**Background**

Integrators who fit survey and patrol aircraft to one customer's route need an unmanned aeroplane that works where there is no runway. It takes off and lands vertically on electric lift, and flies its route as a fixed-wing aircraft on petrol. Each integrator brings a different sensor box, and crews take the aircraft to the site in a van.

**Goals**

- Carry 22 kg of payload and fuel together.
- Cruise for 4.5 hours at about 25 m/s.
- Hover for 4 minutes in total per flight, and hold its heading in an 8 m/s wind.
- Take sensor boxes 130 mm wide, 160 mm high and 220 to 260 mm long, without a new mount for each.
- Be rigged by two people with hand tools in 30 minutes.

**Constraints**

- Span 4.7 m. Take-off mass 60 kg, so 38 kg ready to load, with its batteries.
- Taken apart, with propellers off, no piece is longer than 2.3 m.
- Loads of 3 g in gusts and 3 g at touch-down on rough ground.
- Air from -20 to +55 °C, with sun, rain and spilt petrol.
- 60 aircraft a year.
- The price to the integrator is about €35,000 without payload. The bare airframe should take no more than a fifth of that.
- We are a small aircraft maker with machining, joinery, sheet-metal, plastics, additive and paint shops. Suppliers offer castings, mouldings, extrusions, laminates, engines, motors and electronics.

---

### Starting from 64 kg, not 60

My tally of pieces and bought units comes to about 42 kg ready to load, an estimate without paint and adhesive, still to be weighed. That is 4 kg over the brief. I keep the 22 kg load and size everything for 64 kg, or 628 N:

- **Hover:** 157 N a rotor on average.
- **Gust at 3 g:** 1,884 N of lift.
- **Touch-down at 3 g:** 545 N on each front leg, since the front legs stand nearer the centre of mass.

### The main choices

| Choice | Taken | Rejected | Why it loses |
|---|---|---|---|
| Lift and cruise | Four fixed lift rotors, one petrol pusher | Tilting the lift rotors forward | Their 11.5 in pitch advances 0.292 m a turn, so 25 m/s needs 5,140 rpm before any thrust; the motors stop at 4,000 |
| Lift propeller | 36 in | 30 in | Hover power rises from 2.3 to 2.7 kW a rotor |
| Lift supply | 88.8 V | 44.4 V | Peak current doubles from 240 to 480 A |
| Tail | Inverted V across the booms | Tailplane and two fins | An elevator and two rudders need three servos; the V does both jobs with two |
| Skins and pod | Bent plywood, formed ASA | Laid-up carbon | 13 moulds and hand lay-up of every shell, against €7,000 for the whole airframe |

The last row costs much of the extra 4 kg. I took that for the price, but the 4 kg and the weight of paint and adhesive must come out again: arches in bought carbon first, then skins and pod, with a new tally to show whether that is enough. At the same size the arches give 2 × 430 cm³ × (2.8 − 1.55) g/cm³ = 1.1 kg, so most of it has to come from skins and pod. The arches' lay-up round the bolt holes and shoes for their feet are still to be worked out. The booms stay aluminium, since they help to cool the speed controllers. If the carbon saves too little, or the €7,000 doesn't bear it, the buyer has to choose between load, take-off weight and price.

### Torque at each axis

A 36 in disc has 0.656 m². At 157 N the ideal power is 1.55 kW; at a figure of merit of 0.68 that is 2.3 kW, or 6.6 N m at 3,300 rpm.

| Axis | Needs, N m | Has, N m |
|---|---|---|
| Front lift rotor, hover at 162 N | 6.8 | 7 rated |
| Lift rotor, 235 N | 10 | 11 peak |
| Pusher, 2.4 kW at 4,500 rpm | 5.1 | 8 rated |
| Aileron at 25 m/s, full throw, with an assumed hinge coefficient of 0.25 | 383 Pa × 0.088 m² × 0.085 m × 0.25 = 0.7 | 1.8 rated |
| Ruddervator, the same | 383 × 0.050 × 0.060 × 0.25 = 0.3 | 1.5 rated |

### Turning the nose in hover

Rotor torque alone gives 42 N mm of yaw per newton of thrust. The front motors therefore cant 4° forward and the rear ones 4° aft, which adds 843 × sin 4° = 59. The rotors also lean 4° outward, which takes back 714 × sin 4° = 50. That leaves 51.

### Keeping the load between the rotors

The rotors stand 580 mm ahead of the wing's leading edge and 848 mm behind it, so their middle is at 134 mm. The lift packs lie in the nose, the payload under the wing's leading edge and the tank behind it. Dry, I estimate the centre at 128 mm. With a full tank and the longest box, 260 mm, the full load acts at 76 mm, which gives (42 × 128 + 22 × 76) / 64 = 110 mm. Each front rotor then carries 628 × 738 / 1,428 / 2 = 162 N. Less fuel and a heavier box move the centre forward: at 60 kg, with 18 kg in that box, whose middle is 14 mm ahead of the leading edge, it is at (42 × 128 − 18 × 14) / 60 = 85 mm, or 763 mm from the rear rotors.

The payload's stop is slotted. It clamps boxes about 200 to 290 mm long against the bay wall, and two straps hold them down.

### Spars and booms

At 3 g, lift outboard of the pod's bolts makes 543 N × 1.48 m + 365 N × 0.40 m = 950 N m. The weight out there relieves about 220. The 40 × 36.2 mm carbon spar, taken alone, sees 730 N m / 2,070 mm³ = 350 MPa. The panel's 36 mm joiner sees 365 N m / 1,720 mm³ = 212 MPa.

Each boom is a 40 mm tube with a 1.2 mm wall. Its weakest section is the connector's window between the saddles: 143 N m × 21 mm / 16,800 mm⁴ = 180 MPa with both rotors at 235 N. The window's corners may double that, which calls for 7075.

The landing arches are 8 mm 7075. At the bolt holes the front one sees 545 N × 286 mm / 584 mm³ = 267 MPa, too close to the yield of 6061. They hold the pod high enough for the 813 mm pusher to clear the ground by 68 mm.

### Control surfaces that grow with heat

The ailerons are ASA on a plywood wing. From 20 to 65 °C in the sun, the hinge farthest from the locating one moves 616 mm × 95 × 10⁻⁶ × 45 = 2.6 mm. Only the hinge beside the horn locates the surface; the other three float 3 mm each way.

### Petrol beside plastic

ASA does not bear petrol. The tank sits in a polyethylene drip tray that reaches under its elbows and has a spout through the belly, and the hull is lined with epoxy paint. Filler, vent and filter are in the nylon cowl.

### How the pieces are made at 60 a year

| Pieces | Material | Process | What it asks of the shape |
|---|---|---|---|
| Hull, pod top, canopy | ASA | Formed, trimmed | Open shells without undercuts |
| Nose cap, cowl, tips, hatches, wing fittings | PA12 | Powder printed | Hollows open to let powder out |
| Wing and tail skins | Plywood, 1.5, 1.0 and 0.8 mm | Laser-cut, bent hot | Single curvature |
| Ribs, webs, frames, floors | Plywood | Laser-cut | Flat, slotted together |
| Nose and trailing-edge strips | Spruce | Sawn moulding | One profile per strip |
| Ailerons, ruddervators | ASA | Sawn hollow profile | Constant section |
| Booms | Aluminium 7075-T6 | Sawn, milled, drilled | Round tube |
| Landing arches | Aluminium 7075-T6 | Laser-cut, bent | Two wide bends |
| Saddles, motor housings, their metal caps | Aluminium 6061-T6 | Milled | Corners that a cutter reaches |
| Hinge leaves | Stainless steel 304 | Laser-cut, curled | 1 mm sheet |
| Sleeves, standoffs, lock pins, tail sockets | Aluminium 6061-T6 | Turned | Round |
| Engine plates, doublers, propeller washers | Aluminium 6061-T6 | Laser-cut | Flat |
| Drip tray | HDPE | Formed | 10° of draft |

Bought: engine, motors, controllers, propellers, servos, batteries, avionics, tank, connectors, and carbon tubes and strips.

### Power, leads and hoses

Two 12S 14 Ah packs in series feed a fuse, a contactor and two copper bars. A 10 AWG pair runs from there to each controller. Hover takes 4 × 2.3 kW / 88.8 V / 0.9 = 115 A, so 80 % of 14 Ah lasts 5.8 minutes.

There is no generator. Cruise draws 3.2 A from two 12.5 Ah avionics packs, or 17 Ah for a tankful.

With an assumed lift-to-drag ratio of 10 and propeller efficiency of 0.65, cruise needs 628 / 10 × 25 / 0.65 = 2.4 kW at the shaft, or about 1.6 L/h at 500 g/kWh. The 9 L tank is filled to 8.7 L. Its three hoses run without a joint over the tank and through the firewall.

### Rigging and service

In the shop, the frames are joined on the floor and longerons and bonded into the hull as one. Arches, cowl and engine follow, then tank, tray and packs.

In the field, 16 screws join wing, pod, booms, panels and tail, and 22 more hold the five propellers. The tail halves go on by bayonet and swing together. Power connectors between pod, wing and booms mate as the pieces meet; the tail's plugs are pushed in by hand. The canopy opens on two latches, the lift packs slide out on their tray, and each control surface's servo comes out on its hatch.

### Check against the brief

| Target | Verdict |
|---|---|
| 22 kg of payload and fuel | Missed within 60 kg; to be tested at 64 kg: the rotors lift it, but paint and adhesive come on top and the torque margin is thin |
| 60 kg take-off, 38 kg ready to load | Missed: 64 and 42 kg before paint and adhesive; at 60 kg it carries 18 kg at most |
| Span 4.7 m | Met: 4.70 m |
| 4.5 h at 25 m/s | To be tested; 8.7 / 1.6 = 5.4 h |
| 4 min hover | To be tested; 5.8 min worked |
| Heading in 8 m/s wind | To be tested; a crosswind's moment on tail and pod has to be worked out first, against the 51 N mm per newton and the front motors' thin margin |
| Sensor boxes 130 mm wide, 160 mm high, 220 to 260 mm long | Met: 200 to 290 mm long, on a floor 152 mm wide with about 200 mm above it |
| Longest piece 2.3 m | Met: boom, 2.07 m |
| Rigging in 30 min | To be tested |
| 3 g in gusts | To be tested; the spar at the pod is the worst place found, and the tube's maker has to confirm that this lay-up bears its 350 MPa |
| 3 g at touch-down | To be tested; with both front feet down the arch's 267 MPa stay below 7075's yield of about 500, but one foot taking both shares on rough ground would see 534 and bend it. That case must be worked out, and the arch thickened if it stands; its plywood seats are unproved |
| -20 to +55 °C | To be tested; the hinges use 2.6 of their 3 mm at an assumed 65 °C, and the lift packs' output at -20 °C has to be measured |
| Sun, rain, spilt petrol | Not shown; the model still lacks seals at canopy and hatches and varnish on ribs and frames, and the outer paint has to be tried in sun and petrol |
| Price | Not costed; shop hours and quotes at 60 a year must be added up and compared with €7,000 for the airframe and €35,000 for the aircraft; flat plywood, few forming tools and printed fittings serve it |

Weak spots, the first three not acceptable as they stand:

- Hover at 64 kg leaves the front motors only about 3 % of rated torque, and a further 2 kg, or nearly all the load in the box, would use that up. Until the weight is out, I limit customers' take-offs to 60 kg, where these motors need up to 6.8 × 60 / 64 × 763 / 738 = 6.6 N m; that must first be measured on a stand, since the figure of merit is assumed.
- Cruise at 25 m/s needs a lift coefficient of about 1.0, close to the stall. I have the autopilot start the lift rotors before the wing stalls, at a speed still to be measured, and land while the packs still hold enough for it: they have 5.8 − 4 = 1.8 min over, and less in the cold.
- The lift leads have no branch fuses and rely on the controllers' current limits, which do nothing for a short ahead of them. Each plus lead needs a fuse at its copper bar that carries the motor's 60 A peaks, yet melts before the 10 AWG wire's insulation suffers and before the main fuse goes. Its type has to be found, for the 24 × 4.2 = 101 V of full packs, and its place: the plus lugs stand 20 mm apart with looms less than 40 mm above them, of which a lead's bend takes 22, so the leads there have to be laid anew.
- The booms' springing against the pod still has to be tried with the flight control.

### Overweight, with unfused lift leads

The model that follows has neither the fuses nor the lighter parts yet. The fuses hold up every flight; the front motors' torque test and the stall guard, whose speed has to be measured in flight, hold up release, and the weight holds up release with the full 22 kg.

design.py (build123d, millimetres) builds the pieces and their assembly, and ends with product, the parts list, where each made piece names the folder of its shop programs. Its other words: bodies: what moves as one, the first standing still; joins: how the copies of a body hold; joints: a tree, each at 0 in the pose drawn; loops: pins that close a linkage; cables: drawn only; order: each copy with the way it comes from, and how far; show: about six seconds of the product at work; carries: the load of its use; yearly: how many are made in a year; spec: the ratings, loads, sizes and flows of such a product; drives: what moves each axis; tools: tool points with their payload; balances: it walks, flies, swims or balances. Part 1 of 6:

FILE: design.py
"""Hybrid VTOL aeroplane: four electric lift rotors, a gasoline pusher, twin booms and an inverted V-tail.

x runs along the span to the left wing, y aft from the wing's leading edge, z up from the floor.
"""

from functools import cache
from math import acos, asin, atan2, cos, degrees, hypot, radians, sin, sqrt, tan
from typing import NamedTuple

from build123d import *


# The hull is lined with two-pack epoxy paint against petrol
# Their grain lies at 45 degrees to the span, so that they carry the torsion, and they grow with heat as little as the ribs and spars
# The pod's shells are bonded with a flexible structural adhesive; the skins are drawn down on their ribs in epoxy by a vacuum bag

BOND, SEAM, SKIN_BOND = 0.05, 0.08, 0.15  # a glue line, half the one between two trimmed shells, and the one under a skin
SLIP = 0.3  # play of what is pushed into a laser-cut or printed hole and bonded there
TRIM_R = 5.5  # inside corners of routed openings
CLEAR = {2: 2.4, 3: 3.4, 4: 4.5, 5: 5.5, 6: 6.6}
PITCH = {3: 0.5, 4: 0.7, 5: 0.8, 6: 1.0}
SMALL_TAPPING, TAPPING, SMALL_PILOT, PILOT_HOLE = 2.2, 2.9, 1.8, 2.1

# Wing
SPAN, CHORD, WING_Z = 4700, 400, 570
CENTRE_HALF, PANEL_GAP, PANEL_LENGTH, TIP_CHORD, DIHEDRAL = 880, 1.6, 1378, 270, 2
WING_UPPER = ((9, 50), (50, 40), (62, 28), (165, 12), (450, None))  # tangent arcs: radius at CHORD, slope where each ends
WING_LOWER = ((5.5, 45), (20, 28), (45, 14), (115, None))
CENTRE_WALL, PANEL_WALL, WING_EDGE, RIB_T, ROOT_RIB_T, WEB_T = 1.5, 1.0, 1.6, 3, 6, 4
NOSE_STRIP, EDGE_STRIP = 8, (1, 4)  # spruce mouldings between the skins: the nose's depth; the trailing wedge's thin and thick edge
TIP_ROWS = ((0, 0, 270), (20, 4, 268), (38, 14, 266), (54, 34, 264), (69, 68, 261), (80, 118, 257), (87, 175, 253), (90, 218, 250))  # out, leading, trailing
TIP_WALL, TIP_EDGE, SPIGOT = 1.5, 0.7, 14
SPAR_Y, SPAR_Z, SPAR_D, JOINER_D, JOINER_REACH = 158, 602.5, 40, 36, 260
REAR_SPAR_Y, REAR_SPAR_Z, REAR_SPAR_D, DOWEL_D, DOWEL_REACH = 275, 587, 16, 12, 90
TUBE_PLAY = 0.2  # of the ground joiners and dowels in the spars
SOCKET_WALL, DIAPHRAGMS_X, SOCKET_BACK = 2, (7.5, 40, 83, 150, 200, 232, 260.5), 182  # the block that holds a joiner to the web
LOCK_Y, LOCK_Z, LOCK_D, LOCK_REACH, LOCK_PLAY = 123, 598, 10, 50, 0.6
CENTRE_RIBS_X = (220, 340, 460, 580, 700)
PANEL_RIBS_X, RIB_RIM = (0, 80, 262, 470, 690, 910, 1125, 1340), 9.5
WEB_SHARE, SPAR_CAP = 0.3375, (10, 2)  # the main web's place in the chord, and the carbon strips on its edges
STRINGER, CENTRE_STRINGERS_Y, CENTRE_STRINGER_L = (5, 4), (62, 122, 190, 245, 305), 720  # square carbon tubes under both skins
STRINGER_SHARES, STRIP_L, SHORT_STRINGER_L, SHORT_STRINGERS_X = (0.19, 0.52), 1343, 438, (35, 690)  # the short ones leave the panel's two bays free
LOOM_Y, LOOM_Z, LOOM_PITCH, SERVO_LEAD_Y, SERVO_LEAD_Z = 206, 599, 6.2, 236, 592
AILERON_CHORD, AILERON_FROM, AILERON_TO, AILERON_SERVO_X, AILERON_THROW = 85, 275, 1315, 580, 20
GNSS_X, GNSS_BAY = 1260, 50  # a satellite receiver lies in the last bay of each panel, far from the lift current

# Wing bolts: one sunk in a round recess in front, a pair behind
POD_BOLT_X, POD_BOLTS_Y, BOOM_BOLTS_Y, BOLT_PAIR = 75, (110, 296), (70, 254), 20
RECESS_D, FRONT_SEAT_Z, REAR_SEAT_Z, HARD_POINT_W = 40, 612, 592, 48
FRONT_SLEEVE, REAR_SLEEVE, SLEEVE_FLANGE = (CLEAR[6], 10, 18), (CLEAR[5], 8, 11), 1.5  # bore, tube, flange
PLUG_W, PLUG_L, PLUG_R, PLUG_NOSE, RECEPTACLE_H, PLUG_H, PLUG_GAP = 20, 38, 5.5, 8, 10, 14, 0.2
PLUG_FLANGE, PLUG_SCREWS, PLUG_SCREW_SEAT, GUIDE_PIN = (42, 5), (15.5, 12), 2.4, (5, 15)
POD_SEAT, BOOM_SEAT = (58, 54, 13), (46, 46, 18)  # wide, long, and how far they reach under the wing
ROUND_PLUG_D, ROUND_PLUG_L = 12, 16

# Booms and lift units
BOOM_X, BOOM_Z, BOOM_D, BOOM_WALL, BOOM_FROM, BOOM_TO = 843, 541, 40, 1.2, -625.5, 1418
FRONT_ROTOR_Y, REAR_ROTOR_Y, ROTOR_LEAN, LIFT_PROP_D = -580, 848, 4, 914
ROTOR_CANT = 4  # the front motors lean forward and the rear ones aft, so that each rotor's thrust yaws the aircraft the same way as its torque
CLAMP_BORE, CLAMP_SPLIT, CLAMP_SCREW_X, CLAMP_W, CAP_L, CAP_R, CAP_EAR = 40.06, 0.5, 28, 67, 14, 23, 9
SADDLE_L, SADDLE_EAR, SADDLE_TOP_W = 24, 12, 32
CLOCK_PIN, CLOCK_PIN_Z, CLOCK_HOLE, SADDLE_PIN_Y = (4, 10), 16, 4.1, 8  # a dowel sets each lift unit and saddle on the boom
HOUSING_W, HOUSING_R, HOUSING_TO, HOUSING_TOP, MOTOR_SEAT_Z = 56, 4, 178, 23, 27
BLOCK_L, BLOCKS_Y, BLOCK_TOP = 90, (0, 107), 20.5  # the housing grips the boom under the motor and under the controller
HOUSING_FLOOR, HOUSING_WALL, POCKET_R, MOTOR_POCKET_L, ESC_POCKET_L = 3, 2, 5.5, 62, 66
MOUNT_SCREWS, MOUNT_THREAD, MOUNT_CORE = (24, 39), 10, 12  # from a block's middle; depths of the thread and of its core hole
VENT_D, VENT_PITCH, VENT_Z = 8, 36, 11
MOUNT_CAP_R, MOUNT_CAP_FLANK, MOUNT_CAP_SEAT, MOUNT_CAP_NOTCH = 22, 8, 7.5, 7.6
ESC_Y, ESC_W, ESC_L, ESC_H, WIRE_HOLE_D, WIRE_BUSH = 120, 41, 90, 15, 24, (20, 17, 12)
COVER_FROM, COVER_H, COVER_STEP_H, COVER_STEP_L, COVER_RAMP, COVER_TOP_W, COVER_SKIRT, COVER_WALL = 51, 18, 28, 44, 14, 44, 12, 1.6
COVER_LOUVRE, COVER_LOUVRES, COVER_LOUVRE_PITCH, COVER_LOUVRE_Z = (20, 5), 4, 24, 6.5
COVER_SCREW_X, COVER_SCREW_IN, COVER_BOSS, PHASE_X, PHASE_Z, PHASE_NOTCH = 23, 5.5, (8, 11), (-8, 0, 8), 8, (23, 21)
MOTOR_D, MOTOR_BAND, MOTOR_H, MOTOR_CIRCLE, MOTOR_SHAFT, STATOR_TEETH, MAGNETS = 100, 27, 54, 44, 15, 24, 28
MOTOR_VENTS, MOTOR_VENT, MOTOR_VENT_R = 8, (11, 5), 32
MOTOR_BEARING, MOTOR_BEARINGS_Z = (15, 28, 7), (6, 35)  # 6902
LIFT_HUB_D, LIFT_HUB_H, LIFT_CIRCLE, PROP_PILOT, PROP_WASHER_D, PROP_WASHER_T = 46, 11, 31, 10, 44, 3
WINGLET_R, WINGLET_DROOP, WINGLET_L, WINGLET_TIP = 8, 80, 13, (9, 1.5)  # its bend, its straight, and the chord and thickness that it is swept back to
WINGLET_FROM = LIFT_PROP_D / 2 - WINGLET_R - 3
LIFT_BLADE = (  # radius, leading edge, chord, twist, thickness, rise
    (14, 16, 32, 0, 7, 0), (45, 16, 30, 8, 8, 1), (75, 19, 44, 18, 8, 0), (110, 27, 68, 20, 8, -3), (150, 29, 76, 17, 7, -2), (210, 26, 66, 12, 6, 0),
    (290, 22, 52, 9, 5, 0), (370, 18, 40, 7, 4, 1), (WINGLET_FROM, 14, 31, 6, 3, 2))
BOOM_CAP_D, BOOM_CAP_L, BOOM_CAP_DOME, BOOM_CAP_NUB = 44, 22, 13, (14, 3)
BOOM_CAP_SPIGOT, BOOM_CAP_SEAT, BOOM_CAP_WALL = 6, BOOM_D - 2 * BOOM_WALL - SLIP, 2
PYLON_FROM, PYLON_W, PYLON_FOOT = 12, 36, 14
BAYONET_Y, BAYONET_TURN, BAYONET_STOP, BAYONET_PIN = 1398, 28, 29, 4
HOLDER_Y, HOLDER_T, HOLDER_NECK, HOLDER_OFFSET = 1372, 10, 15, 10.6

# Tail
TAIL_TOP_Z, TAIL_FOOT_Z, TAIL_SLOPE, TAIL_BEND_R, TAIL_LENGTH = 1173.5, 537, 40, 70, 920
TAIL_FOIL = ((3.5, 45), (18, 27), (90, 20), (160, 6), (720, None))
TAIL_CHORDS, TAIL_LEADING = (186, 293), (1494, 1377)
TAIL_WALL, TAIL_EDGE, TAIL_NOSE_STRIP = 0.8, 1.8, 6
TAIL_SPAR_Y, TAIL_SPAR_D, TAIL_SPAR_REACH, TAIL_RIBS_X = 1565, 12, 18, (20, 310, 600, 897)
RUDDER_CHORD, RUDDER_FROM, RUDDER_TO, RUDDER_SERVO_X, RUDDER_THROW = 60, 40, 880, 465, 25
TAIL_LEAD_Y = 1460
APEX_SCREWS_Y, APEX_LAP = (1549, 1622), 14
APEX_NECK = 7  # degrees of the bend, next to the panel, where wall and web are thicker
SOCKET_D, SOCKET_BORE, SOCKET_FROM, SOCKET_TO = 44, BOOM_D + 0.25, 1270, 1426
ROOT_ROWS = ((1325, 46, 46, 0), (1380, 49, 49, 0), (1440, 49, 49, 0), (1520, 43, 47, -2), (1600, 30, 41, -6), (1676, 12, 30, -14))  # y, wide, high, drop
ROOT_WALL, ROOT_HOLLOW_END = 2, (1660, 16, 32, -12)
BLISTER_X, BLISTER_Y, BLISTER_W, BLISTER_L, BLISTER_H, BLISTER_HOLE = 440, 1530, 52, 84, 13, 24

# Servos, hinges and linkages
HINGE_SINK, HINGE_GAP, HINGE_BEVEL, HINGE_LEAF, HINGE_T, FLAP_GAP, FLAP_WALL, FLAP_SPAR = 2.5, 2.1, 30, 10, 1, 3.5, 1.0, 3
HINGE_L, MOVING_LEAF_L, HINGE_SCREWS_X, HINGE_SCREW_Z = 30, 50, (8, 21), -6
HINGE_PIN_D, KNUCKLE_R, KNUCKLE_CURL, KNUCKLE_RELIEF = 2, 1.03, 290, 2.3
CLINCH_NUT, CLINCH_SHANK = (6.3, 1.5), (4.2, 0.9)  # diameter and length of an M3 self-clinching nut's body and shank
# The hinge next to the horn locates a control surface along its line; the other three float, and let its ASA grow and shrink from -20 to 65 C
HINGES, KNUCKLE_L, END_PLAY, HINGE_FLOAT = 4, 10, 0.1, 3  # the play and the float are those on each side of the moving knuckle
AILERON_BAY, RUDDER_BAY = 75, 105  # from the hinge forward to the servo
HATCH_T, HATCH_FROM, HATCH_TO, HATCH_HALF, HATCH_SCREWS = 2, -32, 38, 32, ((-27.5, 33.5), 24)
SERVO_L, SERVO_W, SERVO_H, SERVO_HOLES, SERVO_SHAFT_Y, SERVO_LUG_X, SERVO_LUG_T = 40, 20, 38, (48, 10), 10, 9, 2.5
ARM_X, ARM_T, ARM_R, BALL_W, HORN_Y, HORN_DROP = 23, 3, 25, 6, 12, 13

# Pod
NOSE_Y, NOSE_CAP_Y, WIDEST_Y, BELLY_END_Y, FIREWALL_Y, COWL_Y, TAIL_END_Y = -804, -735, -250, 540, 570, 720, 745
CHINE_Z, BELLY_Z, SILL_Z, SILL_SLOPE, POD_WALL, CANOPY_WALL, SHOULDER_R = 465, 330, 583, 7.5, 2.0, 1.2, 6
POD_ROWS = (  # y, half width at the chine, at the seam, belly z, half width of its flat, bilge radius, crown z, height of the canopy's band
    (-785, 54, 45, 444, 16, 10, 521, 4), (-740, 92, 81, 413, 38, 24, 577, 5), (-660, 126, 113, 373, 60, 30, 630, 6), (-540, 156, 141, 345, 77, 30, 674, 10),
    (-400, 171, 153, 333, 87, 30, 687, 16), (WIDEST_Y, 173, 153, BELLY_Z, 90, 30, 672, 23), (-100, 167, 142, BELLY_Z, 88, 30, 642, 25),
    (40, 157, 130, BELLY_Z, 81, 30, 627, 16), (120, 150, 125, BELLY_Z, 76, 30, 628, 8), (310, 131, 114, BELLY_Z, 65, 30, 628, 8),
    (BELLY_END_Y, 112, 103, BELLY_Z, 56, 30, 628, 8), (FIREWALL_Y, 110, 102, 333, 57, 30, 628, 8), (COWL_Y, 102, 97, 356, 63, 30, 628, 8))
SADDLE_FROM, SADDLE_TO, DECK_FROM, DECK_SLOPE = -22, 36, 402, 3.6
NOSE_ROUND = ((NOSE_Y, 0.1), (-803, 0.27), (-801, 0.44), (-798, 0.6), (-794, 0.75), (-789, 0.9))  # y, scale
COWL_ROUND = ((729, 1.5), (738, 5), (TAIL_END_Y, 12))  # y, inset
SCOOP_X, SCOOP_Z, SCOOP_FROM, SCOOP_R = 134, 490, 585, (23, 52)
CANOPY_REAR = ((140, -27), (116, 19), (0, 66))  # where it ends on the wing's nose, in the sill's plane
SILL_OPENING, LEDGE = (-690, -630, -540, -400, -250, -100, -26), 22
WELL_Y, WELL_W, WELL_DEPTH = 427, 44, 16
SWITCHES_X = (-9, 9)  # stop and arming
REAR_HATCH, BUCKLE_HATCH = (150, 62, 358), (84, 56, 170)  # wide, long, y; under the wing
LATCH_Y, LATCH_W, LATCH_SCREWS, KEEPER_SCREWS = -158, 26, ((0, -14), (0, -62)), ((-7, 17), (7, 17))
NUT_PLATE_HOLE = 5.1
PITOT_Z, PITOT_TIP, PITOT_D = 428, -836, 8
FRAME_T, FIREWALL_T, FRAME_WIDTH, NOSE_FRAME_Y, BAY_FRAME_Y = 6, 9, 28, -630, -380
CABIN_FRAME_Y, POST_TOP, BAR_Z, BAR_HALF = 0, 500, (497, 510), 86  # the nose and bay frames have a bar over the packs
GEAR_Y, GEAR_W, GEAR_T, GEAR_TRACK, GEAR_SPLAY, GEAR_BEND_R, GEAR_BOLTS = (-143, 458), 54, 8, 650, 35, 64, (36, 15)
GEAR_MIDDLE = (68, 46, 62)  # under the belly it is wider by its bolt holes: so wide, so far out, and tapering to there
GEAR_PLATES_W, GEAR_PLATE_L, GEAR_PLATE_T, GEAR_POST_T = (172, 108), 64, 12, 9
FLOOR_T, FLOOR_HALF, TANK_FLOOR_HALF, FLOOR_TO, TENON_HALF, BATTERY_TRAY_Z, BATTERY_TRAY_HALF = 4, 76, 62, 432, 38, 381, 84
FLOOR_WINDOW = (110, 130, -288)  # wide, long, y
NUT_RAIL, THUMB_X, THUMB_SCREW = (140, 26, 9), 55, (20, 12, 20)  # its head's diameter and height, its length
PAYLOAD_Y, PAYLOAD_STRAPS_Y, STOP_SCREWS_Y, PAYLOAD_STOP, STOP_TRAVEL = 15, (-55, 55), -192, (140, 126, 9), 90
BAY_WALL, BAY_WALL_SCREWS = (102, 545, 4), (96, (362, 534))  # half its width, its top, its thickness
LANE_X, LANE_Z, LANE_HOLE, LANE_BORE, LEADS_Z = 117, 440, 23, 19, 539  # the cables run along both sides of the cabin, and the engine's leads on over the tank
LONGERON_W, LONGERON_T, LONGERON_Z, LONGERON_NOTCH = 16, 9, 466.5, 4
NUT_BLOCK, NUT_BLOCK_SCREWS, NUT_SCREW_DROP = (48, 16, 18), 37, 12
DOUBLER_T, DOUBLER_FOOT, DOUBLER_BOLT = 2, 478, (113, 490)
TANK, TANK_R, TANK_FROM, TANK_PAD, TANK_ROOM, TANK_STRAPS_Y, STRAP_W, STRAP_T = (176, 305, 180), 28, 138, 3, 3, (180, 350), 25, 1.5
DRIP_FROM, DRIP_TO, DRIP_DEPTH, DRIP_WALL, DRIP_PLAY, DRIP_DRAFT, DRIP_R = 123, 445, 28, 1, 0.5, 10, 4  # the tray under the tank and its barbs, inside
HOSES_X, ELBOW_Z, ELBOW_OUT, BARB_L, HOSE_Z, HOSE_HOLE = (-30, -44, -58), 495, 7, 15, 542, 6.5  # vent, fill and feed, at the tank's front and over its top
FIREWALL_HOSES_X, HOSE_GROMMET, SPOUT_Y, SPOUT = (-14, -28, -66), (9, 5), 145, (8, 50)  # hole and bore; the spout's diameter and length
PACK, PACK_R, PACK_PAD, PACK_Y, PACK_STRAPS_Y = (86, 210, 106), 6, 3, -500, (-550, -440)

# Equipment tray
TRAY_HALF, TRAY_FROM, TRAY_TO, TRAY_T, TRAY_Z, TRAY_NOSE, TRAY_SCREWS_Y = 110, -630, -346, 3, 521, (90, 65), (-615, -412)
RAIL, RAIL_X = 12, 72
BUS_Y, BUS_BASE, BUS_BAR, BUS_APART, BUS_HOLES_X, BUS_FIXING_X = -377, (156, 56, 7), (118, 16, 6), 28, (-50, -30, -10, 10, 30, 50), 62
BUS_COVER, BUS_COVER_WALL, BUS_COVER_SCREWS = (136, 31, 9), 1.5, ((73, -16), (-73, -16))
BOARD_AT, BOARD, BOARD_HOLES, BOARD_LIFT = (17, -452), (150, 66, 1.6), (70, 28), 8
SOCKETS = {"J1": (-54, -26), "J2": (42, 24), "J3": (-42, 24), "J4": (0, 24), "J5": (38, -24), "J6": (-69, 14), "J7": (-18, -26), "J8": (10, -25), "J9": (67, -19)}
PILOT_Y, PILOT_PLATE, DAMPER_H, DAMPERS = -528, (112, 72, 3), 10, (46, 27)
CONTACTOR_AT, FUSE_AT, FIXING_HALF, CELLS_Y, CELL = (-84, -452), (-88, -527), 29, -596, (54, 44, 72)
RADIO_AT, RECEIVER_AT, AIRSPEED_AT = (80, -533), (82, -589), (-80, -585)

# Engine and pusher
CRANK_Z, ENGINE_Y, PUSHER_Y, PUSHER_D, PUSHER_ANGLE = 475, 722, 970, 813, 24
CYLINDERS = ((1, 799), (-1, 824))  # side, y
MOUNT_SQUARE, ENGINE_CIRCLE, ENGINE_PLATE, STANDOFF_D = 80, 74, (104, 5, 56), 16
ISOLATOR, ISOLATOR_HOLE, ISOLATOR_SLEEVE = (20, 10), 13, (6.2, 8)  # a bush on each side of the engine's plate, bolted through
PUSHER_HUB_D, PUSHER_HUB_H, PUSHER_CIRCLE = 62, 30, 34
PUSHER_BLADE = ((16, 17, 36, 20, 20), (50, 21, 44, 30, 18), (100, 27, 58, 29, 14), (170, 33, 72, 20, 10), (250, 32, 70, 14, 8),
                (325, 26, 58, 11, 6), (375, 17, 43, 9, 4), (398, 6, 27, 8, 3), (PUSHER_D / 2, -5, 10, 8, 2))
THROTTLE_Y, THROTTLE_TURN, THROTTLE_ARM, THROTTLE_LEVER_X = 690, 75, 16, 19
THROTTLE_SERVO_X, THROTTLE_SERVO_Y, MICRO_SERVO, MICRO_SHAFT, MICRO_HOLES = 42, 606, (23, 12, 27), 6, 28
BRACKET_T, BRACKET_SCREWS = 6, (68, 11)
NEEDLES_Y, NEEDLES_HOLE, COWL_OPENING = 700, 12, (96, 102, 663)  # the opening: wide, long, y
SUMP, SUMP_Y, SUMP_Z, FILLER_X, FILLER_HOLE, DRAIN_HOLE = (88, 32), 588, 326, -28, 10.2, 6  # under the cowl, and lower than the hull's belly
FILTER_AT, FILTER_D, FILTER_HOLE, FILTER_EYE = (-66, 640, 405), 14, 18, (24, 9)
IGNITION_Y, IGNITION_SCREWS = 679, ((53, -7), (66, 7))
SHIELD_Y, SHIELD_T, SHIELD_TOP, SHIELD_FOOT, SHIELD_NOTCH = 749, 1.5, (96, 432), (66, 360), (57, 390)  # half widths and heights of the mufflers' heat shield
SHIELD_SCREWS, SHIELD_BOSS = ((30, 371), (83, 420)), (8, 14)

SEATED = (Align.CENTER, Align.CENTER, Align.MIN)
HANGING = (Align.CENTER, Align.CENTER, Align.MAX)


def sind(angle):
    return sin(radians(angle))


def cosd(angle):
    return cos(radians(angle))


def tand(angle):
    return tan(radians(angle))


def corners(x, y):
    return [(a * x, b * y) for a in (1, -1) for b in (1, -1)]


def spaced(start, end, steps):
    return [start + (end - start) * k / steps for k in range(steps + 1)]


def ring(d, count, start=0):
    return [(d / 2 * cosd(start + 360 * k / count), d / 2 * sind(start + 360 * k / count)) for k in range(count)]


def faired(rows, at):
    """A table's sizes at a station, on curves through its rows that never overshoot them."""
    k = min(max(sum(row[0] <= at for row in rows) - 1, 0), len(rows) - 2)
    step, t = rows[k + 1][0] - rows[k][0], (at - rows[k][0]) / (rows[k + 1][0] - rows[k][0])

    def rate(j, i):
        p, q = ((rows[m + 1][i] - rows[m][i]) / (rows[m + 1][0] - rows[m][0]) for m in (max(j - 1, 0), min(j, len(rows) - 2)))
        return 2 * p * q / (p + q) if p * q > 0 else 0

    return [(1 + 2 * t) * (1 - t) ** 2 * rows[k][i] + t * (1 - t) ** 2 * step * rate(k, i) + t * t * (3 - 2 * t) * rows[k + 1][i] + t * t * (t - 1) * step * rate(k + 1, i)
            for i in range(1, len(rows[0]))]


def faired_rows(rows, steps):
    """The table with so many steps from each row to the next."""
    stations = [at for a, b in zip(rows, rows[1:]) for at in spaced(a[0], b[0], steps)[:-1]] + [rows[-1][0]]
    return [(at, *faired(rows, at)) for at in stations]


def facing(origin, z, x=None):
    """The place whose Z points along z."""
    return Location(Plane(origin, x_dir=x, z_dir=z))


def point(place, *xyz):
    return (place * Pos(*xyz)).position


def way(place, *xyz):
    return point(place, *xyz) - place.position


def across(place, even="x"):
    """The same place on the right side, for a piece that is symmetric along its own axis `even`."""
    flip = lambda v: Vector(-v.X, v.Y, v.Z)
    x, z = flip(way(place, 1, 0, 0)), flip(way(place, 0, 0, 1))
    return facing(flip(place.position), -z if even == "z" else z, -x if even == "x" else x)


def both(places, even="x"):
    """The left copies, then the right ones."""
    places = places if isinstance(places, list) else [places]
    return places + [across(p, even) for p in places]


def mirrored(part):
    with BuildPart() as other:
        add(part)
        mirror(about=Plane.YZ, mode=Mode.REPLACE)
    return other.part


def outline(*runs):
    """A face from runs of points in order: three points in a tuple are an arc, a list is a spline, and lines join them."""
    edges, first, last = [], None, None
    for run in runs:
        points = [Vector(*p) for p in ([run] if isinstance(run[0], (int, float)) else run)]
        if last is not None and (points[0] - last).length > 1e-5:
            edges.append(Edge.make_line(last, points[0]))
        if len(points) > 1:
            edges.append(Edge.make_spline(points, parameters=list(range(len(points)))) if isinstance(run, list) else Edge.make_three_point_arc(*points))
        first, last = first or points[0], points[-1]
    if (first - last).length > 1e-5:
        edges.append(Edge.make_line(last, first))
    return Face(Wire(edges))


def turned_over(runs, x=1, y=1):
    """The runs backwards, mirrored by the signs."""
    flip = lambda p: (x * p[0], y * p[1])
    return [flip(run) if isinstance(run[0], (int, float)) else type(run)(flip(p) for p in run[::-1]) for run in runs[::-1]]


def symmetric(*runs):
    return outline(*runs, *turned_over(runs, x=-1))


def revolved(*runs):
    """A solid about Z from runs of (radius, z)."""
    with BuildPart() as part:
        revolve(Plane.XZ * outline(*runs), Axis.Z)
    return part.part


def lofted(sections, ruled=False):
    return Solid.make_loft([face.outer_wire() for face in sections], ruled)


def plate(sketch, thickness):
    with BuildPart() as part:
        extrude(sketch, thickness / 2, dir=(0, 0, 1), both=True)
    return part.part


def rounded_box(w, l, h, radius, edge=0):
    with BuildPart() as part:
        with BuildSketch():
            RectangleRounded(w, l, radius)
        extrude(amount=h)
        if edge:
            fillet(part.edges().group_by(Axis.Z)[-1], edge)
    return part.part


def rod(start, end, d):
    start, end = Vector(start), Vector(end)
    return Solid.make_cylinder(d / 2, (end - start).length, Plane(start, z_dir=end - start))


def block(low, high):
    return Solid.make_box(*(b - a for a, b in zip(low, high)), Plane(low))


# ---------------------------------------------------------------- aerofoils

@cache
def rear_slope(arcs, edge):
    """Of the straight line that runs on from a flank's last arc to the trailing edge."""
    y, z, slope = 0, 0, 90
    for radius, end in arcs:
        cy, cz = y + radius * sind(slope), z - radius * cosd(slope)
        if end is None:
            return degrees(acos(radius / hypot(CHORD - cy, edge - cz)) - atan2(CHORD - cy, edge - cz))
        y, z, slope = cy - radius * sind(end), cz + radius * cosd(end), end


class Surface(NamedTuple):
    """A straight-tapered flying surface: X along its span, Y aft, Z up from the plane of its chords."""
    upper: tuple
    lower: tuple
    edge: float  # half the trailing edge's thickness at CHORD
    wall: float
    strip: float  # the depth of the moulding in its nose
    length: float
    chords: tuple
    leading: tuple
    nose_scale: float = 1

    @property
    def inside(self):
        return self.wall + SKIN_BOND

    def chord(self, x):
        return self.chords[0] + (self.chords[1] - self.chords[0]) * x / self.length

    def nose(self, x):
        return self.leading[0] + (self.leading[1] - self.leading[0]) * x / self.length

    def tail(self, x):
        return self.nose(x) + self.chord(x)

    def circles(self, x, side):
        """Centre, radius and the two slopes of each arc of one flank; a straight line runs on from the last to the trailing edge.

        The first two arcs are the same all along the span, so that one moulding fits; the others shrink with the chord and keep their slopes, so that a flat sheet fits.
        """
        arcs = self.upper if side > 0 else self.lower
        slopes = (90, *(end for _, end in arcs[:-1]), rear_slope(arcs, self.edge))
        rise = [radius * (cosd(end - slopes[-1]) - cosd(start - slopes[-1])) for (radius, _), start, end in zip(arcs, slopes, slopes[1:])]
        k = (sum(rise) * self.chord(x) / CHORD - sum(rise[:2]) * self.nose_scale) / sum(rise[2:])
        y, z, out = self.nose(x), 0, []
        for (radius, _), start, end in zip(arcs, slopes, slopes[1:]):
            radius *= self.nose_scale if len(out) < 2 else k
            cy, cz = y + radius * sind(start), z - radius * cosd(start)
            out.append((cy, cz, radius, start, end))
            y, z = cy - radius * sind(end), cz + radius * cosd(end)
        return out

    def height(self, x, y, side, inset=0):
        for cy, cz, radius, _, end in self.circles(x, side):
            if y <= cy - (radius - inset) * sind(end):
                return side * (cz + sqrt((radius - inset) ** 2 - (y - cy) ** 2))
        return side * (cz + (radius - inset) / cosd(end) + (y - cy) * tand(end))

    def flank(self, x, side, inset=0):
        return [tuple((cy - (r - inset) * sind(a), side * (cz + (r - inset) * cosd(a))) for a in (start, (start + end) / 2, end))
                for cy, cz, r, start, end in self.circles(x, side)]

    def thin_at(self, x, inset, thickness):
        """How far aft the room between the skins is still so thick."""
        near, far = (self.height(x, self.tail(x) - d, 1, inset) - self.height(x, self.tail(x) - d, -1, inset) for d in (0, 1))
        return self.tail(x) - (thickness - near) / (far - near)

    def section(self, x, inset=0, end=None):
        """The aerofoil, or the room inside it, as far back as end or as it is 2 thick."""
        end = end or (self.thin_at(x, inset, 2) if inset else self.tail(x))
        return outline(*self.flank(x, 1, inset), (end, self.height(x, end, 1, inset)), (end, self.height(x, end, -1, inset)),
                       *turned_over(self.flank(x, -1, inset)))

    def room(self, x, end=None):
        """What the skins and the two strips between them leave free."""
        with BuildSketch() as room:
            add(self.section(x, self.inside, end or self.thin_at(x, self.inside, EDGE_STRIP[1]) - SKIN_BOND))
            split(bisect_by=Plane.YZ.offset(self.nose(x) + self.strip + SKIN_BOND))
        return room.face()

    def body(self, start, end, inset=0):
        return lofted([Plane.YZ.offset(x) * self.section(x, inset) for x in (start, end)], True)

    def skin_section(self, x, side):
        """One skin, from the step in the nose strip to the trailing edge."""
        slope, edge = self.circles(x, side)[-1][4], self.edge * self.chord(x) / CHORD
        rear = [(self.tail(x) + inset * sind(slope), side * (edge - inset * cosd(slope))) for inset in (0, self.wall)]
        return Plane.YZ.offset(x) * outline(*self.flank(x, side)[1:], *rear, *turned_over(self.flank(x, side, self.wall)[1:]))


CENTRE = Surface(WING_UPPER, WING_LOWER, WING_EDGE, CENTRE_WALL, NOSE_STRIP, CENTRE_HALF, (CHORD, CHORD), (0, 0))
PANEL = Surface(WING_UPPER, WING_LOWER, WING_EDGE, PANEL_WALL, NOSE_STRIP, PANEL_LENGTH, (CHORD, TIP_CHORD), (0, 0))
TAIL = Surface(TAIL_FOIL, TAIL_FOIL, TAIL_EDGE, TAIL_WALL, TAIL_NOSE_STRIP, TAIL_LENGTH, TAIL_CHORDS, TAIL_LEADING)

# The wing's flat underside lies level, which gives its incidence
INCIDENCE = -rear_slope(WING_LOWER, WING_EDGE)
WING_NOSE_Z = WING_Z + WING_EDGE * cosd(INCIDENCE) + CHORD * sind(INCIDENCE)
CENTRE_AT = Pos(0, 0, WING_NOSE_Z) * Rot(-INCIDENCE, 0, 0)
PANEL_AT = Pos(CENTRE_HALF + PANEL_GAP, 0, WING_NOSE_Z) * Rot(0, -DIHEDRAL, 0) * Rot(-INCIDENCE, 0, 0)
TAIL_CORNER_X = BOOM_X - (TAIL_TOP_Z - TAIL_FOOT_Z) / tand(TAIL_SLOPE)
TAIL_TANGENT = TAIL_BEND_R * tand(TAIL_SLOPE / 2)
TAIL_AT = Pos(TAIL_CORNER_X, 0, TAIL_TOP_Z) * Rot(0, TAIL_SLOPE, 0) * Pos(TAIL_TANGENT, 0, 0)
TAIL_FOOT = (TAIL_TOP_Z - TAIL_FOOT_Z) / sind(TAIL_SLOPE) - TAIL_TANGENT


class Flap(NamedTuple):
    """A control surface with its hinges, servo bay and linkage."""
    surface: Surface
    chord: float
    start: float
    end: float
    servo_x: float
    ahead: float
    ribs: tuple

    def pivot(self, x):
        s = self.surface
        y = s.tail(x) - self.chord * hypot(1, (s.tail(s.length) - s.tail(0)) / s.length)
        return Vector(x, y, s.height(x, y, 1) - HINGE_SINK)

    def hinge(self, x):
        """X along the hinge line, Y aft, with the origin on the line."""
        along = (self.pivot(self.end) - self.pivot(self.start)).normalized()
        return facing(self.pivot(x), along.cross(Vector(0, 1, 0)), along)

    @property
    def middle(self):
        return self.hinge((self.start + self.end) / 2)

    @property
    def length(self):
        return (self.pivot(self.end) - self.pivot(self.start)).length

    def hinges(self, *inner):
        """The places at each hinge, as seen from the middle."""
        half = self.length / 2 - 2 * HINGE_L
        return [Pos(x, 0) * one for x in spaced(-half, half, HINGES - 1) for one in inner]

    def hinges_from_horn(self):
        """The locating hinge, then the floating ones."""
        return sorted((self.middle * one for one in self.hinges(Location())), key=lambda hinge: abs(hinge.position.X - self.servo_x))

    def skin_z(self, place, y, side, inset=0):
        """Height of the skin over a point y aft of the hinge line."""
        p = point(place, 0, y, 0)
        return self.surface.height(p.X, p.Y, side, inset) - p.Z

    def bay(self):
        """The servo hatch's outer face, tangent to the underside, with the ball links in the plane of servo_x."""
        at = self.hinge(self.servo_x) * Pos(-ARM_X - ARM_T - BALL_W / 2, 0, 0)
        z = [self.skin_z(at, -self.ahead + d, -1) for d in (-HATCH_HALF, 0, HATCH_HALF)]
        return at * Pos(0, -self.ahead, z[1]) * Rot(degrees(atan2(z[2] - z[0], 2 * HATCH_HALF)), 0, 0)

    def shaft(self):
        """The servo's shaft, with Z along it and X aft."""
        return self.bay() * facing((0, SERVO_SHAFT_Y, HATCH_T + SERVO_W / 2), (1, 0, 0), (0, 1, 0))

    def horn_z(self):
        return self.skin_z(self.middle, HORN_Y, -1) - HORN_DROP

    def eyes(self):
        return point(self.shaft(), 0, -ARM_R, ARM_X + ARM_T + BALL_W / 2), point(self.hinge(self.servo_x), 0, HORN_Y, self.horn_z())

    @property
    def link(self):
        a, b = self.eyes()
        return (b - a).length


AILERON = Flap(PANEL, AILERON_CHORD, AILERON_FROM, AILERON_TO, AILERON_SERVO_X, AILERON_BAY, PANEL_RIBS_X)
RUDDER = Flap(TAIL, RUDDER_CHORD, RUDDER_FROM, RUDDER_TO, RUDDER_SERVO_X, RUDDER_BAY, TAIL_RIBS_X)
RECEIVER_BAY = AILERON._replace(servo_x=GNSS_X, ahead=GNSS_BAY)


def in_plan(place):
    """A place dropped onto the plane of the chords."""
    x = way(place, 1, 0, 0)
    return Pos(place.position.X, place.position.Y) * Rot(0, 0, degrees(atan2(x.Y, x.X)))


def on_wing(x, y, z):
    return point(CENTRE_AT.inverse(), x, y, z)


def centre_holes(side):
    """x, y and diameter of the holes in the centre wing's upper (1) or lower (-1) skin."""
    holes = []
    for x, (front, rear) in ((POD_BOLT_X, POD_BOLTS_Y), (BOOM_X, BOOM_BOLTS_Y)):
        tops = (on_wing(0, y, WING_Z + (CENTRE.height(0, y, 1) - CENTRE.height(0, y, -1)) * (side > 0)).Y for y in (front, rear))
        holes += [(x, next(tops), RECESS_D if side > 0 else FRONT_SLEEVE[1] + 0.5)]
        holes += [(x + s * BOLT_PAIR / 2, y, REAR_SLEEVE[2 if side > 0 else 1] + 0.5) for y in tops for s in (1, -1)]
    if side > 0:
        holes += [(BOOM_X, on_wing(0, LOCK_Y, WING_Z + CENTRE.height(0, LOCK_Y, 1) - CENTRE.height(0, LOCK_Y, -1)).Y, 8.5)]
    return [(s * x, y, d) for x, y, d in holes for s in (1, -1)]


def plug_windows():
    with BuildSketch() as windows:
        with Locations(*[(s * x, on_wing(0, LOOM_Y, WING_Z).Y) for x in (POD_BOLT_X, BOOM_X) for s in (1, -1)]):
            RectangleRounded(PLUG_FLANGE[0] + 1, PLUG_L + 1, TRIM_R)
    return windows.sketch


def centre_openings(side):
    with BuildSketch() as openings:
        for x, y, d in centre_holes(side):
            with Locations((x, y)):
                Circle(d / 2)
        if side < 0:
            add(plug_windows())
    return openings.sketch


def centre_skin(side):
    with BuildPart() as skin:
        extrude(CENTRE.skin_section(0, side), CENTRE_HALF, dir=(1, 0, 0), both=True)
        extrude(centre_openings(side), CHORD, both=True, mode=Mode.SUBTRACT)
    return skin.part


def make_centre_upper_skin():
    return centre_skin(1)


def make_centre_lower_skin():
    return centre_skin(-1)


def skin_openings(flap, side):
    """The control surface's notch; underneath, the hatches' openings; on the tail's outer side, the hole under the blister."""
    with BuildSketch() as openings:
        with Locations(in_plan(flap.middle) * Pos(0, flap.chord - HINGE_GAP)):
            RectangleRounded(flap.length + 2 * FLAP_GAP, 2 * flap.chord, 3.2)
        if side < 0:
            with Locations(*[in_plan(bay.bay() * Pos((HATCH_FROM + HATCH_TO) / 2, 0)) for bay in ((flap, RECEIVER_BAY) if flap is AILERON else (flap,))]):
                RectangleRounded(HATCH_TO - HATCH_FROM + 1, 2 * HATCH_HALF + 1, TRIM_R)
        elif flap is RUDDER:
            with Locations((BLISTER_X, BLISTER_Y)):
                Circle(BLISTER_HOLE / 2)
    return openings.sketch


@cache
def tapered_skin(flap, side):
    with BuildPart() as skin:
        add(lofted([flap.surface.skin_section(x, side) for x in (0, flap.surface.length)], True))
        extrude(skin_openings(flap, side), CHORD, both=True, mode=Mode.SUBTRACT)
    return skin.part


def make_left_upper_skin():
    return tapered_skin(AILERON, 1)


def make_left_lower_skin():
    return tapered_skin(AILERON, -1)


def make_right_upper_skin():
    return mirrored(make_left_upper_skin())


def make_right_lower_skin():
    return mirrored(make_left_lower_skin())


def make_left_tail_outer_skin():
    return tapered_skin(RUDDER, 1)


def make_left_tail_inner_skin():
    return tapered_skin(RUDDER, -1)


def make_right_tail_outer_skin():
    return mirrored(make_left_tail_outer_skin())


def make_right_tail_inner_skin():
    return mirrored(make_left_tail_inner_skin())


def nose_profile(surface):
    """The leading edge, with a step and a land for each skin."""
    x = min(0, surface.length, key=surface.chord)

    def flank(side):
        cy, cz, r, start, end = surface.circles(x, side)[0]
        step = end + degrees(BOND / r)
        at = lambda a, inset=0: (cy - (r - inset) * sind(a) - surface.nose(x), side * (cz + (r - inset) * cosd(a)))
        (front, z), back = at(step, surface.inside), surface.strip
        land = [(y, surface.height(x, surface.nose(x) + y, side, surface.inside)) for y in ((front + back) / 2, back)]
        return [(at(start), at((start + step) / 2), at(step)), ((front, z), *land)]

    return outline(*flank(1), *turned_over(flank(-1)))


def nose_sweep(surface):
    return degrees(atan2(surface.leading[1] - surface.leading[0], surface.length))


def nose_strip(surface, half):
    """X runs along the leading edge; its ends are cut in the planes of the ribs."""
    sweep = nose_sweep(surface)
    with BuildPart() as strip:
        extrude(Plane.YZ * nose_profile(surface), 2 * half, both=True)
        with Locations(Rot(0, 0, -sweep)):
            Box(2 * half, CHORD, CHORD, mode=Mode.INTERSECT)
    return strip.part


def nose_strip_place(surface):
    return Pos(surface.length / 2, surface.nose(surface.length / 2)) * Rot(0, 0, nose_sweep(surface))


def make_centre_nose_strip():
    return nose_strip(CENTRE, CENTRE_HALF)


def make_panel_nose_strip():
    return nose_strip(PANEL, PANEL_LENGTH / 2)


def make_tail_nose_strip():
    return nose_strip(TAIL, TAIL_LENGTH / 2)


def edge_profile():
    """The wedge that joins the skins at the trailing edge; the origin is in the middle of its thin edge."""
    thin, thick = EDGE_STRIP
    upper, lower = (-tand(rear_slope(arcs, WING_EDGE)) for arcs in (WING_UPPER, WING_LOWER))
    width = (thick - thin) / (upper + lower)
    return outline((0, -thin / 2), (0, thin / 2), (-width, thin / 2 + width * upper), (-width, -thin / 2 - width * lower))


def edge_strip(length):
    with BuildPart() as strip:
        extrude(Plane.YZ * edge_profile(), length / 2, both=True)
    return strip.part


def edge_strip_place(surface, start, end):
    a, b = (Vector(x, y, surface.height(x, y, -1, surface.inside) + EDGE_STRIP[0] / 2) for x in (start, end) for y in [surface.thin_at(x, surface.inside, EDGE_STRIP[0])])
    return facing((a + b) / 2, (b - a).cross(Vector(0, 1, 0)), b - a)


PANEL_EDGE_L = AILERON_FROM - 3


def make_centre_edge_strip():
    return edge_strip(2 * CENTRE_HALF)


def make_panel_edge_strip():
    """From the root to the aileron."""
    return edge_strip(PANEL_EDGE_L)


def spigot(surface, x, into):
    """What a printed end fitting sticks into the skins at x."""
    smallest = min(x, x + into * SPIGOT, key=surface.chord)
    with BuildPart() as part:
        extrude(Plane.YZ.offset(x) * surface.room(smallest), SPIGOT, dir=(into, 0, 0))
    return part.part


@cache
def make_left_wing_tip():
    foil = lambda front, chord: PANEL._replace(chords=(chord, chord), leading=(front, front), edge=max(WING_EDGE, TIP_EDGE * CHORD / chord), nose_scale=chord / TIP_CHORD)
    rows = [(PANEL_LENGTH + BOND + out, foil(front, back - front)) for out, front, back in faired_rows(TIP_ROWS, 3)]
    with BuildPart() as tip:
        add(lofted([Plane.YZ.offset(x) * foil.section(0) for x, foil in rows]))
        add(spigot(PANEL, rows[0][0], -1))
        neck = [Plane.YZ.offset(rows[0][0] + out) * rows[0][1].section(0, PANEL.wall + TIP_WALL) for out in (-SPIGOT - 1, TIP_WALL)]
        add(lofted(neck + [Plane.YZ.offset(x - TIP_WALL) * foil.section(0, TIP_WALL) for x, foil in rows[1:14:2]], True), mode=Mode.SUBTRACT)
    return tip.part


def make_right_wing_tip():
    return mirrored(make_left_wing_tip())


def flap_section(flap):
    """Corners of a control surface's hollow section, and of its void; the thick front wall is its spar, bevelled under the hinge."""
    top, bottom = ([flap.skin_z(flap.middle, y, side) for y in (0, flap.chord)] for side in (1, -1))

    def wedge(inset):
        lines = [(z[0] - s * inset * hypot(1, (z[1] - z[0]) / flap.chord), (z[1] - z[0]) / flap.chord) for z, s in ((top, 1), (bottom, -1))]
        face = (HINGE_GAP + (FLAP_SPAR if inset else 0)) / cosd(HINGE_BEVEL)
        front = [(face - z * tand(HINGE_BEVEL)) / (1 + rise * tand(HINGE_BEVEL)) for z, rise in lines]
        back = (lines[0][0] - lines[1][0] - 1.5) / (lines[1][1] - lines[0][1]) if inset else flap.chord
        return [(y, lines[k][0] + lines[k][1] * y) for y, k in ((front[0], 0), (back, 0), (back, 1), (front[1], 1))]

    return wedge(0), wedge(FLAP_WALL)


def flap_profile(flap):
    outer, void = flap_section(flap)
    with BuildSketch() as profile:
        Polygon(*outer[::-1], align=None)
        chamfer(profile.vertices(), 0.4)
        Polygon(*void[::-1], align=None, mode=Mode.SUBTRACT)
    return profile.face()


# From a hinge: the heads of the screws through the web into its fixed leaf, and through its moving leaf into the surface's spar
WEB_SCREWS = [facing((s * HINGE_SCREWS_X[0], -HINGE_GAP - 0.03 - RIB_T, HINGE_SCREW_Z), (0, -1, 0), (1, 0, 0)) for s in (1, -1)]
LEAF_SCREWS = [Rot(HINGE_BEVEL, 0, 0) * facing((s * HINGE_SCREWS_X[1], KNUCKLE_R, HINGE_SCREW_Z), (0, -1, 0), (1, 0, 0)) for s in (1, -1)]


class Leaf(NamedTuple):
    """Half a hinge: its length, where its knuckles start and end, and the place and diameter of its two holes."""
    length: float
    knuckles: tuple
    holes_x: float
    hole_d: float


def held_leaf(play):
    inner = KNUCKLE_L / 2 + play
    return Leaf(HINGE_L, ((-HINGE_L / 2, -inner), (inner, HINGE_L / 2)), HINGE_SCREWS_X[0], CLINCH_SHANK[0])


# The moving leaf's screws stay beyond the held leaf's ends as it floats
LOCATING_LEAF, FLOATING_LEAF, MOVING_LEAF = held_leaf(END_PLAY), held_leaf(HINGE_FLOAT), Leaf(MOVING_LEAF_L, ((-KNUCKLE_L / 2, KNUCKLE_L / 2),), HINGE_SCREWS_X[1], CLEAR[2])

def leaf_plate(leaf):
    with BuildSketch() as flat:
        with Locations((0, -KNUCKLE_RELIEF)):
            Rectangle(leaf.length, HINGE_LEAF - KNUCKLE_RELIEF, align=(Align.CENTER, Align.MAX))
        fillet(flat.vertices().group_by(Axis.Y)[0], 2)
        with Locations((leaf.holes_x, HINGE_SCREW_Z), (-leaf.holes_x, HINGE_SCREW_Z)):
            Circle(leaf.hole_d / 2, mode=Mode.SUBTRACT)
    return flat.sketch


def hinge_leaf(leaf):
    """X is the pin's axis; the plate hangs in front of it, and the knuckles curl aft over it."""
    inner, outer = KNUCKLE_R, KNUCKLE_R + HINGE_T
    curl = lambda r: tuple((-r * cosd(a), r * sind(a)) for a in (0, KNUCKLE_CURL / 2, KNUCKLE_CURL))
    knuckle = outline((-outer, -KNUCKLE_RELIEF), curl(outer), curl(inner)[::-1], (-inner, -KNUCKLE_RELIEF))
    with BuildPart() as part:
        extrude(Plane.XZ.offset(inner) * leaf_plate(leaf), HINGE_T, dir=(0, -1, 0))
        for start, end in leaf.knuckles:
            extrude(Plane.YZ.offset(start) * knuckle, end - start, dir=(1, 0, 0))
    return part.part


def make_locating_leaf():
    return hinge_leaf(LOCATING_LEAF)


def make_floating_leaf():
    return hinge_leaf(FLOATING_LEAF)


def make_moving_leaf():
    return hinge_leaf(MOVING_LEAF)


def control_surface(flap):
    with BuildPart() as part:
        extrude(Plane.YZ * flap_profile(flap), flap.length / 2, both=True)
        with Locations(*flap.hinges(*LEAF_SCREWS)):
            Cylinder(SMALL_PILOT / 2, HINGE_T + FLAP_SPAR + 1, align=HANGING, mode=Mode.SUBTRACT)
    return part.part


def flap_end_rib(flap):
    with BuildSketch() as rib:
        Polygon(*flap_section(flap)[1][::-1], align=None)
        offset(amount=-2 * BOND, kind=Kind.INTERSECTION)
    return plate(rib.sketch, RIB_T)


def make_aileron_end_rib():
    return flap_end_rib(AILERON)


def make_ruddervator_end_rib():
    return flap_end_rib(RUDDER)


def make_aileron():
    return control_surface(AILERON)


def make_ruddervator():
    return control_surface(RUDDER)


# ---------------------------------------------------------------- tail fittings

def tail_rooms(x, start, end, inset, web=TAIL_SPAR_D + 5):
    """The hollows of a tail fitting, before and behind the web that takes the spar."""
    with BuildPart() as rooms:
        extrude(Plane.YZ.offset(start) * TAIL.section(x, inset), end - start, dir=(1, 0, 0))
        with Locations((start, TAIL_SPAR_Y)):
            Box(4 * abs(end - start), web, CHORD, mode=Mode.SUBTRACT)
    return rooms.part


APEX_AT = Pos(0, 0, TAIL_TOP_Z)


@cache
def apex_half():
    """The flat top and the bend of the left half, as far as the far side of the lap."""
    bend_x, inset = TAIL_CORNER_X - TAIL_TANGENT, TAIL_WALL + TIP_WALL
    panel, bend = APEX_AT.inverse() * TAIL_AT, Axis((bend_x, 0, -TAIL_BEND_R), (0, 1, 0))
    with BuildPart() as apex:
        foil = Plane.YZ.offset(bend_x) * TAIL.section(0)
        extrude(foil, bend_x + APEX_LAP, dir=(-1, 0, 0))
        revolve(foil, bend, TAIL_SLOPE)
        add(panel * spigot(TAIL, 0, 1))
        inner = tail_rooms(0, APEX_LAP + 3, bend_x, TIP_WALL, RIB_T)
        add(inner, mode=Mode.SUBTRACT)
        revolve(inner.faces().group_by(Axis.X)[-1], bend, TAIL_SLOPE - APEX_NECK, mode=Mode.SUBTRACT)
        neck = tail_rooms(0, 0, SPIGOT + 1, inset)
        add(panel * neck, mode=Mode.SUBTRACT)
        revolve([panel * face for face in neck.faces().group_by(Axis.X)[0]], bend.reverse(), 2 * APEX_NECK, mode=Mode.SUBTRACT)
        add(panel * rod((SPIGOT - TAIL_SPAR_REACH - 1, TAIL_SPAR_Y, 0), (SPIGOT + 1, TAIL_SPAR_Y, 0), TAIL_SPAR_D + SLIP), mode=Mode.SUBTRACT)
    return apex.part


def apex_seat(y):
    return min(TAIL.height(0, y + 4, 1) - 2.5, 3.4)


def make_left_apex():
    """Its tongue lies underneath and holds the inserts."""
    with BuildPart() as apex:
        add(apex_half())
        add(block((-2 * APEX_LAP, 0, 0), (APEX_LAP + 0.3, SPAN, CHORD)), mode=Mode.SUBTRACT)
        add(block((-2 * APEX_LAP, APEX_SCREWS_Y[1] + 14, -CHORD), (APEX_LAP + 0.3, SPAN, CHORD)), mode=Mode.SUBTRACT)
        with Locations(*[(0, y) for y in APEX_SCREWS_Y]):
            Hole(2.5)
    return apex.part


def make_right_apex():
    with BuildPart() as apex:
        add(mirrored(apex_half()))
        add(block((-APEX_LAP - 0.3, 0, -CHORD), (2 * APEX_LAP, APEX_SCREWS_Y[1] + 14.3, 0)), mode=Mode.SUBTRACT)
        for y in APEX_SCREWS_Y:
            with Locations((0, y, apex_seat(y))):
                Cylinder(CLEAR[4] / 2, CHORD, mode=Mode.SUBTRACT)
                Cylinder(4.2, CHORD, align=SEATED, mode=Mode.SUBTRACT)
    return apex.part


BOOM_AT = Pos(BOOM_X, 0, BOOM_Z)


def root_fairing(rows, wall=0):
    with BuildPart() as fairing:
        for y, wide, high, drop in rows:
            with BuildSketch(Plane.XZ.offset(-y)):
                with Locations((0, drop)):
                    Ellipse(wide / 2 - wall + 0.01, high / 2 - wall)
        loft()
    return fairing.part


@cache
def make_left_tail_root():
    panel, start = BOOM_AT.inverse() * TAIL_AT, TAIL_LENGTH + BOND
    with BuildPart() as root:
        add(root_fairing(ROOT_ROWS))
        add(panel * TAIL.body(start, TAIL_FOOT))
        add(panel * spigot(TAIL, start, -1))
        with BuildPart(mode=Mode.SUBTRACT):
            add(panel * tail_rooms(start - SPIGOT, start - SPIGOT - 1, TAIL_FOOT - 3, TAIL_WALL + TIP_WALL))
            add(rod((0, SOCKET_FROM, 0), (0, SOCKET_TO + 2, 0), SOCKET_D + 4), mode=Mode.SUBTRACT)
        add(panel * rod((start - SPIGOT - 1, TAIL_SPAR_Y, 0), (start + TAIL_SPAR_REACH + 1, TAIL_SPAR_Y, 0), TAIL_SPAR_D + SLIP), mode=Mode.SUBTRACT)
        # the socket's seat, the hole for the plug, and the hollow behind them, which is open to the panel
        add([rod((0, SOCKET_FROM, 0), (0, SOCKET_TO, 0), SOCKET_D + SLIP), rod((0, SOCKET_FROM, 0), (0, ROOT_ROWS[2][0] + 1, 0), BOOM_D)], mode=Mode.SUBTRACT)
        add(root_fairing(ROOT_ROWS[2:-1] + (ROOT_HOLLOW_END,), ROOT_WALL), mode=Mode.SUBTRACT)
    return root.part


def make_right_tail_root():
    return mirrored(make_left_tail_root())


@cache
def make_left_blister():
    rise = TAIL.height(BLISTER_X, BLISTER_Y, 1)
    with BuildPart() as blister:
        for wall, mode in ((0, Mode.ADD), (1.5, Mode.SUBTRACT)):
            layers = []
            for share, size in ((-0.35, 1.04), (0, 1), (0.4, 0.88), (0.7, 0.69), (0.9, 0.43), (1, 0.12)):
                with BuildSketch(Plane.XY.offset(rise + share * (BLISTER_H - wall))) as layer:
                    with Locations((BLISTER_X, BLISTER_Y)):
                        Ellipse((BLISTER_W / 2 - 2 * wall) * size, (BLISTER_L / 2 - 3 * wall) * size)
                layers.append(layer.face().moved(Pos(0, 0, rise + share * (BLISTER_H - wall))))
            add(lofted(layers), mode=mode)
        add(Pos(0, 0, BOND) * TAIL.body(BLISTER_X - BLISTER_W, BLISTER_X + BLISTER_W), mode=Mode.SUBTRACT)
    return blister.part


def make_right_blister():
    return mirrored(make_left_blister())


# ---------------------------------------------------------------- pod shells

def pod_row(y):
    return faired(POD_ROWS, y)


def sill_z(y):
    return SILL_Z + y * tand(SILL_SLOPE)


def deck_z(y):
    """The pod's top: the canopy's sill, the wing's saddle, the rear deck."""
    t = min(max((y - SADDLE_FROM) / (SADDLE_TO - SADDLE_FROM), 0), 1)
    front = sill_z(min(y, SADDLE_FROM))
    return front + (WING_Z - front) * t * t * (3 - 2 * t) - max(y - DECK_FROM, 0) * tand(DECK_SLOPE)


def trough_points(y, side):
    """Points and outward normals of half the hull (-1) or pod top (1): the chine, then the corner's start, middle and end."""
    chine, seam, belly, flat, radius, _, _ = pod_row(y)
    if side > 0:
        radius, lean = SHOULDER_R, degrees(atan2(chine - seam, deck_z(y) - CHINE_Z))
        cx, cz = seam - radius * tand((90 - lean) / 2), deck_z(y) - radius
    else:
        cx, cz = flat, belly + radius
        lean = degrees(acos(radius / hypot(chine - cx, CHINE_Z - cz)) - atan2(CHINE_Z - cz, chine - cx))
    normals = [Vector(cosd(a), side * sind(a)) for a in (lean, (lean + 90) / 2, 90)]
    return [(Vector(chine, CHINE_Z + side * SEAM), Vector(1 / cosd(lean), 0)), *((Vector(cx, cz) + n * radius, n) for n in normals)]


def canopy_points(y):
    """The same for the canopy: the seam, the top of its band, then the dome from the crease to the crown."""
    chine, seam, _, _, _, crown, band = pod_row(y)
    lean = (chine - seam) / (sill_z(y) - CHINE_Z)
    base = Vector(seam, sill_z(y))
    shoulder = base + Vector(-lean, 1) * band
    crease = shoulder + Vector(-band / 6, band / 8)
    turns = (9, 22, 37, 54, 72, 90)
    a, b = crease.X / cosd(turns[0]), (crown - crease.Y) / (1 - sind(turns[0]))
    dome = [(Vector(a * cosd(t), crown - b + b * sind(t)), Vector(b * cosd(t), a * sind(t)).normalized()) for t in turns]
    side, ledge = Vector(1, lean).normalized(), Vector(0.6, 0.8)
    mitre = lambda m, n: (m + n) / (1 + m.dot(n))
    return [(base, Vector(1 / side.X, 0)), (shoulder, mitre(side, ledge)), (crease, mitre(ledge, dome[0][1])), *dome[1:]]


def inside(points_at, y, wall):
    """The points moved in by a wall that is measured square to the shell."""
    moved = []
    for (p, n), (ahead, _), (behind, _) in zip(points_at(y), points_at(y - 0.5), points_at(y + 0.5)):
        p = p - n * wall * hypot(1, (behind - ahead).dot(n.normalized()))
        moved.append((p.X, p.Y))
    return moved


def trough(y, side, wall=0.0, skirt=0.0):
    """Runs of the hull or the pod top from chine to chine; skirt carries them on past it."""
    rim, *corner = inside(lambda at: trough_points(at, side), y, wall)
    rim = (rim[0] + skirt * (rim[0] - corner[0][0]) / abs(rim[1] - corner[0][1]), rim[1] - side * skirt)
    return [rim, tuple(corner), *turned_over([rim, tuple(corner)], x=-1)]


def dome(y, wall=0.0, skirt=0.0):
    base, shoulder, *arch = inside(canopy_points, y, wall)
    base = (base[0] + skirt * (base[0] - shoulder[0]) / (shoulder[1] - base[1]), base[1] - skirt)
    return [base, shoulder, arch + [(-x, z) for x, z in arch[-2::-1]], *turned_over([base, shoulder], x=-1)]


def station(y, *runs):
    return Plane.XZ.offset(-y) * outline(*runs)


def pod_outline(y, wall=0.0):
    """Hull and pod top together."""
    top, hull = trough(y, 1, wall), trough(y, -1, wall)
    chine = min(top[0][0], hull[0][0])
    return [(chine, CHINE_Z), *top[1:3], (-chine, CHINE_Z), *turned_over(hull[1:3])]


def shell(stations, side):
    return lofted([station(y, *trough(y, side), *turned_over(trough(y, side, POD_WALL))) for y in stations])


HULL_STATIONS = (spaced(NOSE_CAP_Y, WIDEST_Y, 28), spaced(WIDEST_Y, BELLY_END_Y, 24), spaced(BELLY_END_Y, FIREWALL_Y, 4))
TOP_STATIONS = (spaced(NOSE_CAP_Y, SADDLE_FROM, 24), spaced(SADDLE_FROM, SADDLE_TO, 6), spaced(SADDLE_TO, DECK_FROM, 8), spaced(DECK_FROM, FIREWALL_Y, 4))
GEAR_HOLES = [(x, y + dy) for y in GEAR_Y for x, dy in corners(*GEAR_BOLTS)]
BAY_VENTS, BAY_VENT = ((0, SPOUT_Y), (0, 285), (0, 330), (0, 405), (0, 530)), 12  # they air the fuel bay between its frames; the drip tray's spout passes the first
NUT_BLOCKS_AT = [Pos(s * POD_BOLT_X, y, WING_Z) for y in POD_BOLTS_Y for s in (1, -1)]
SILL_AT = Pos(0, 0, SILL_Z) * Rot(SILL_SLOPE, 0, 0)
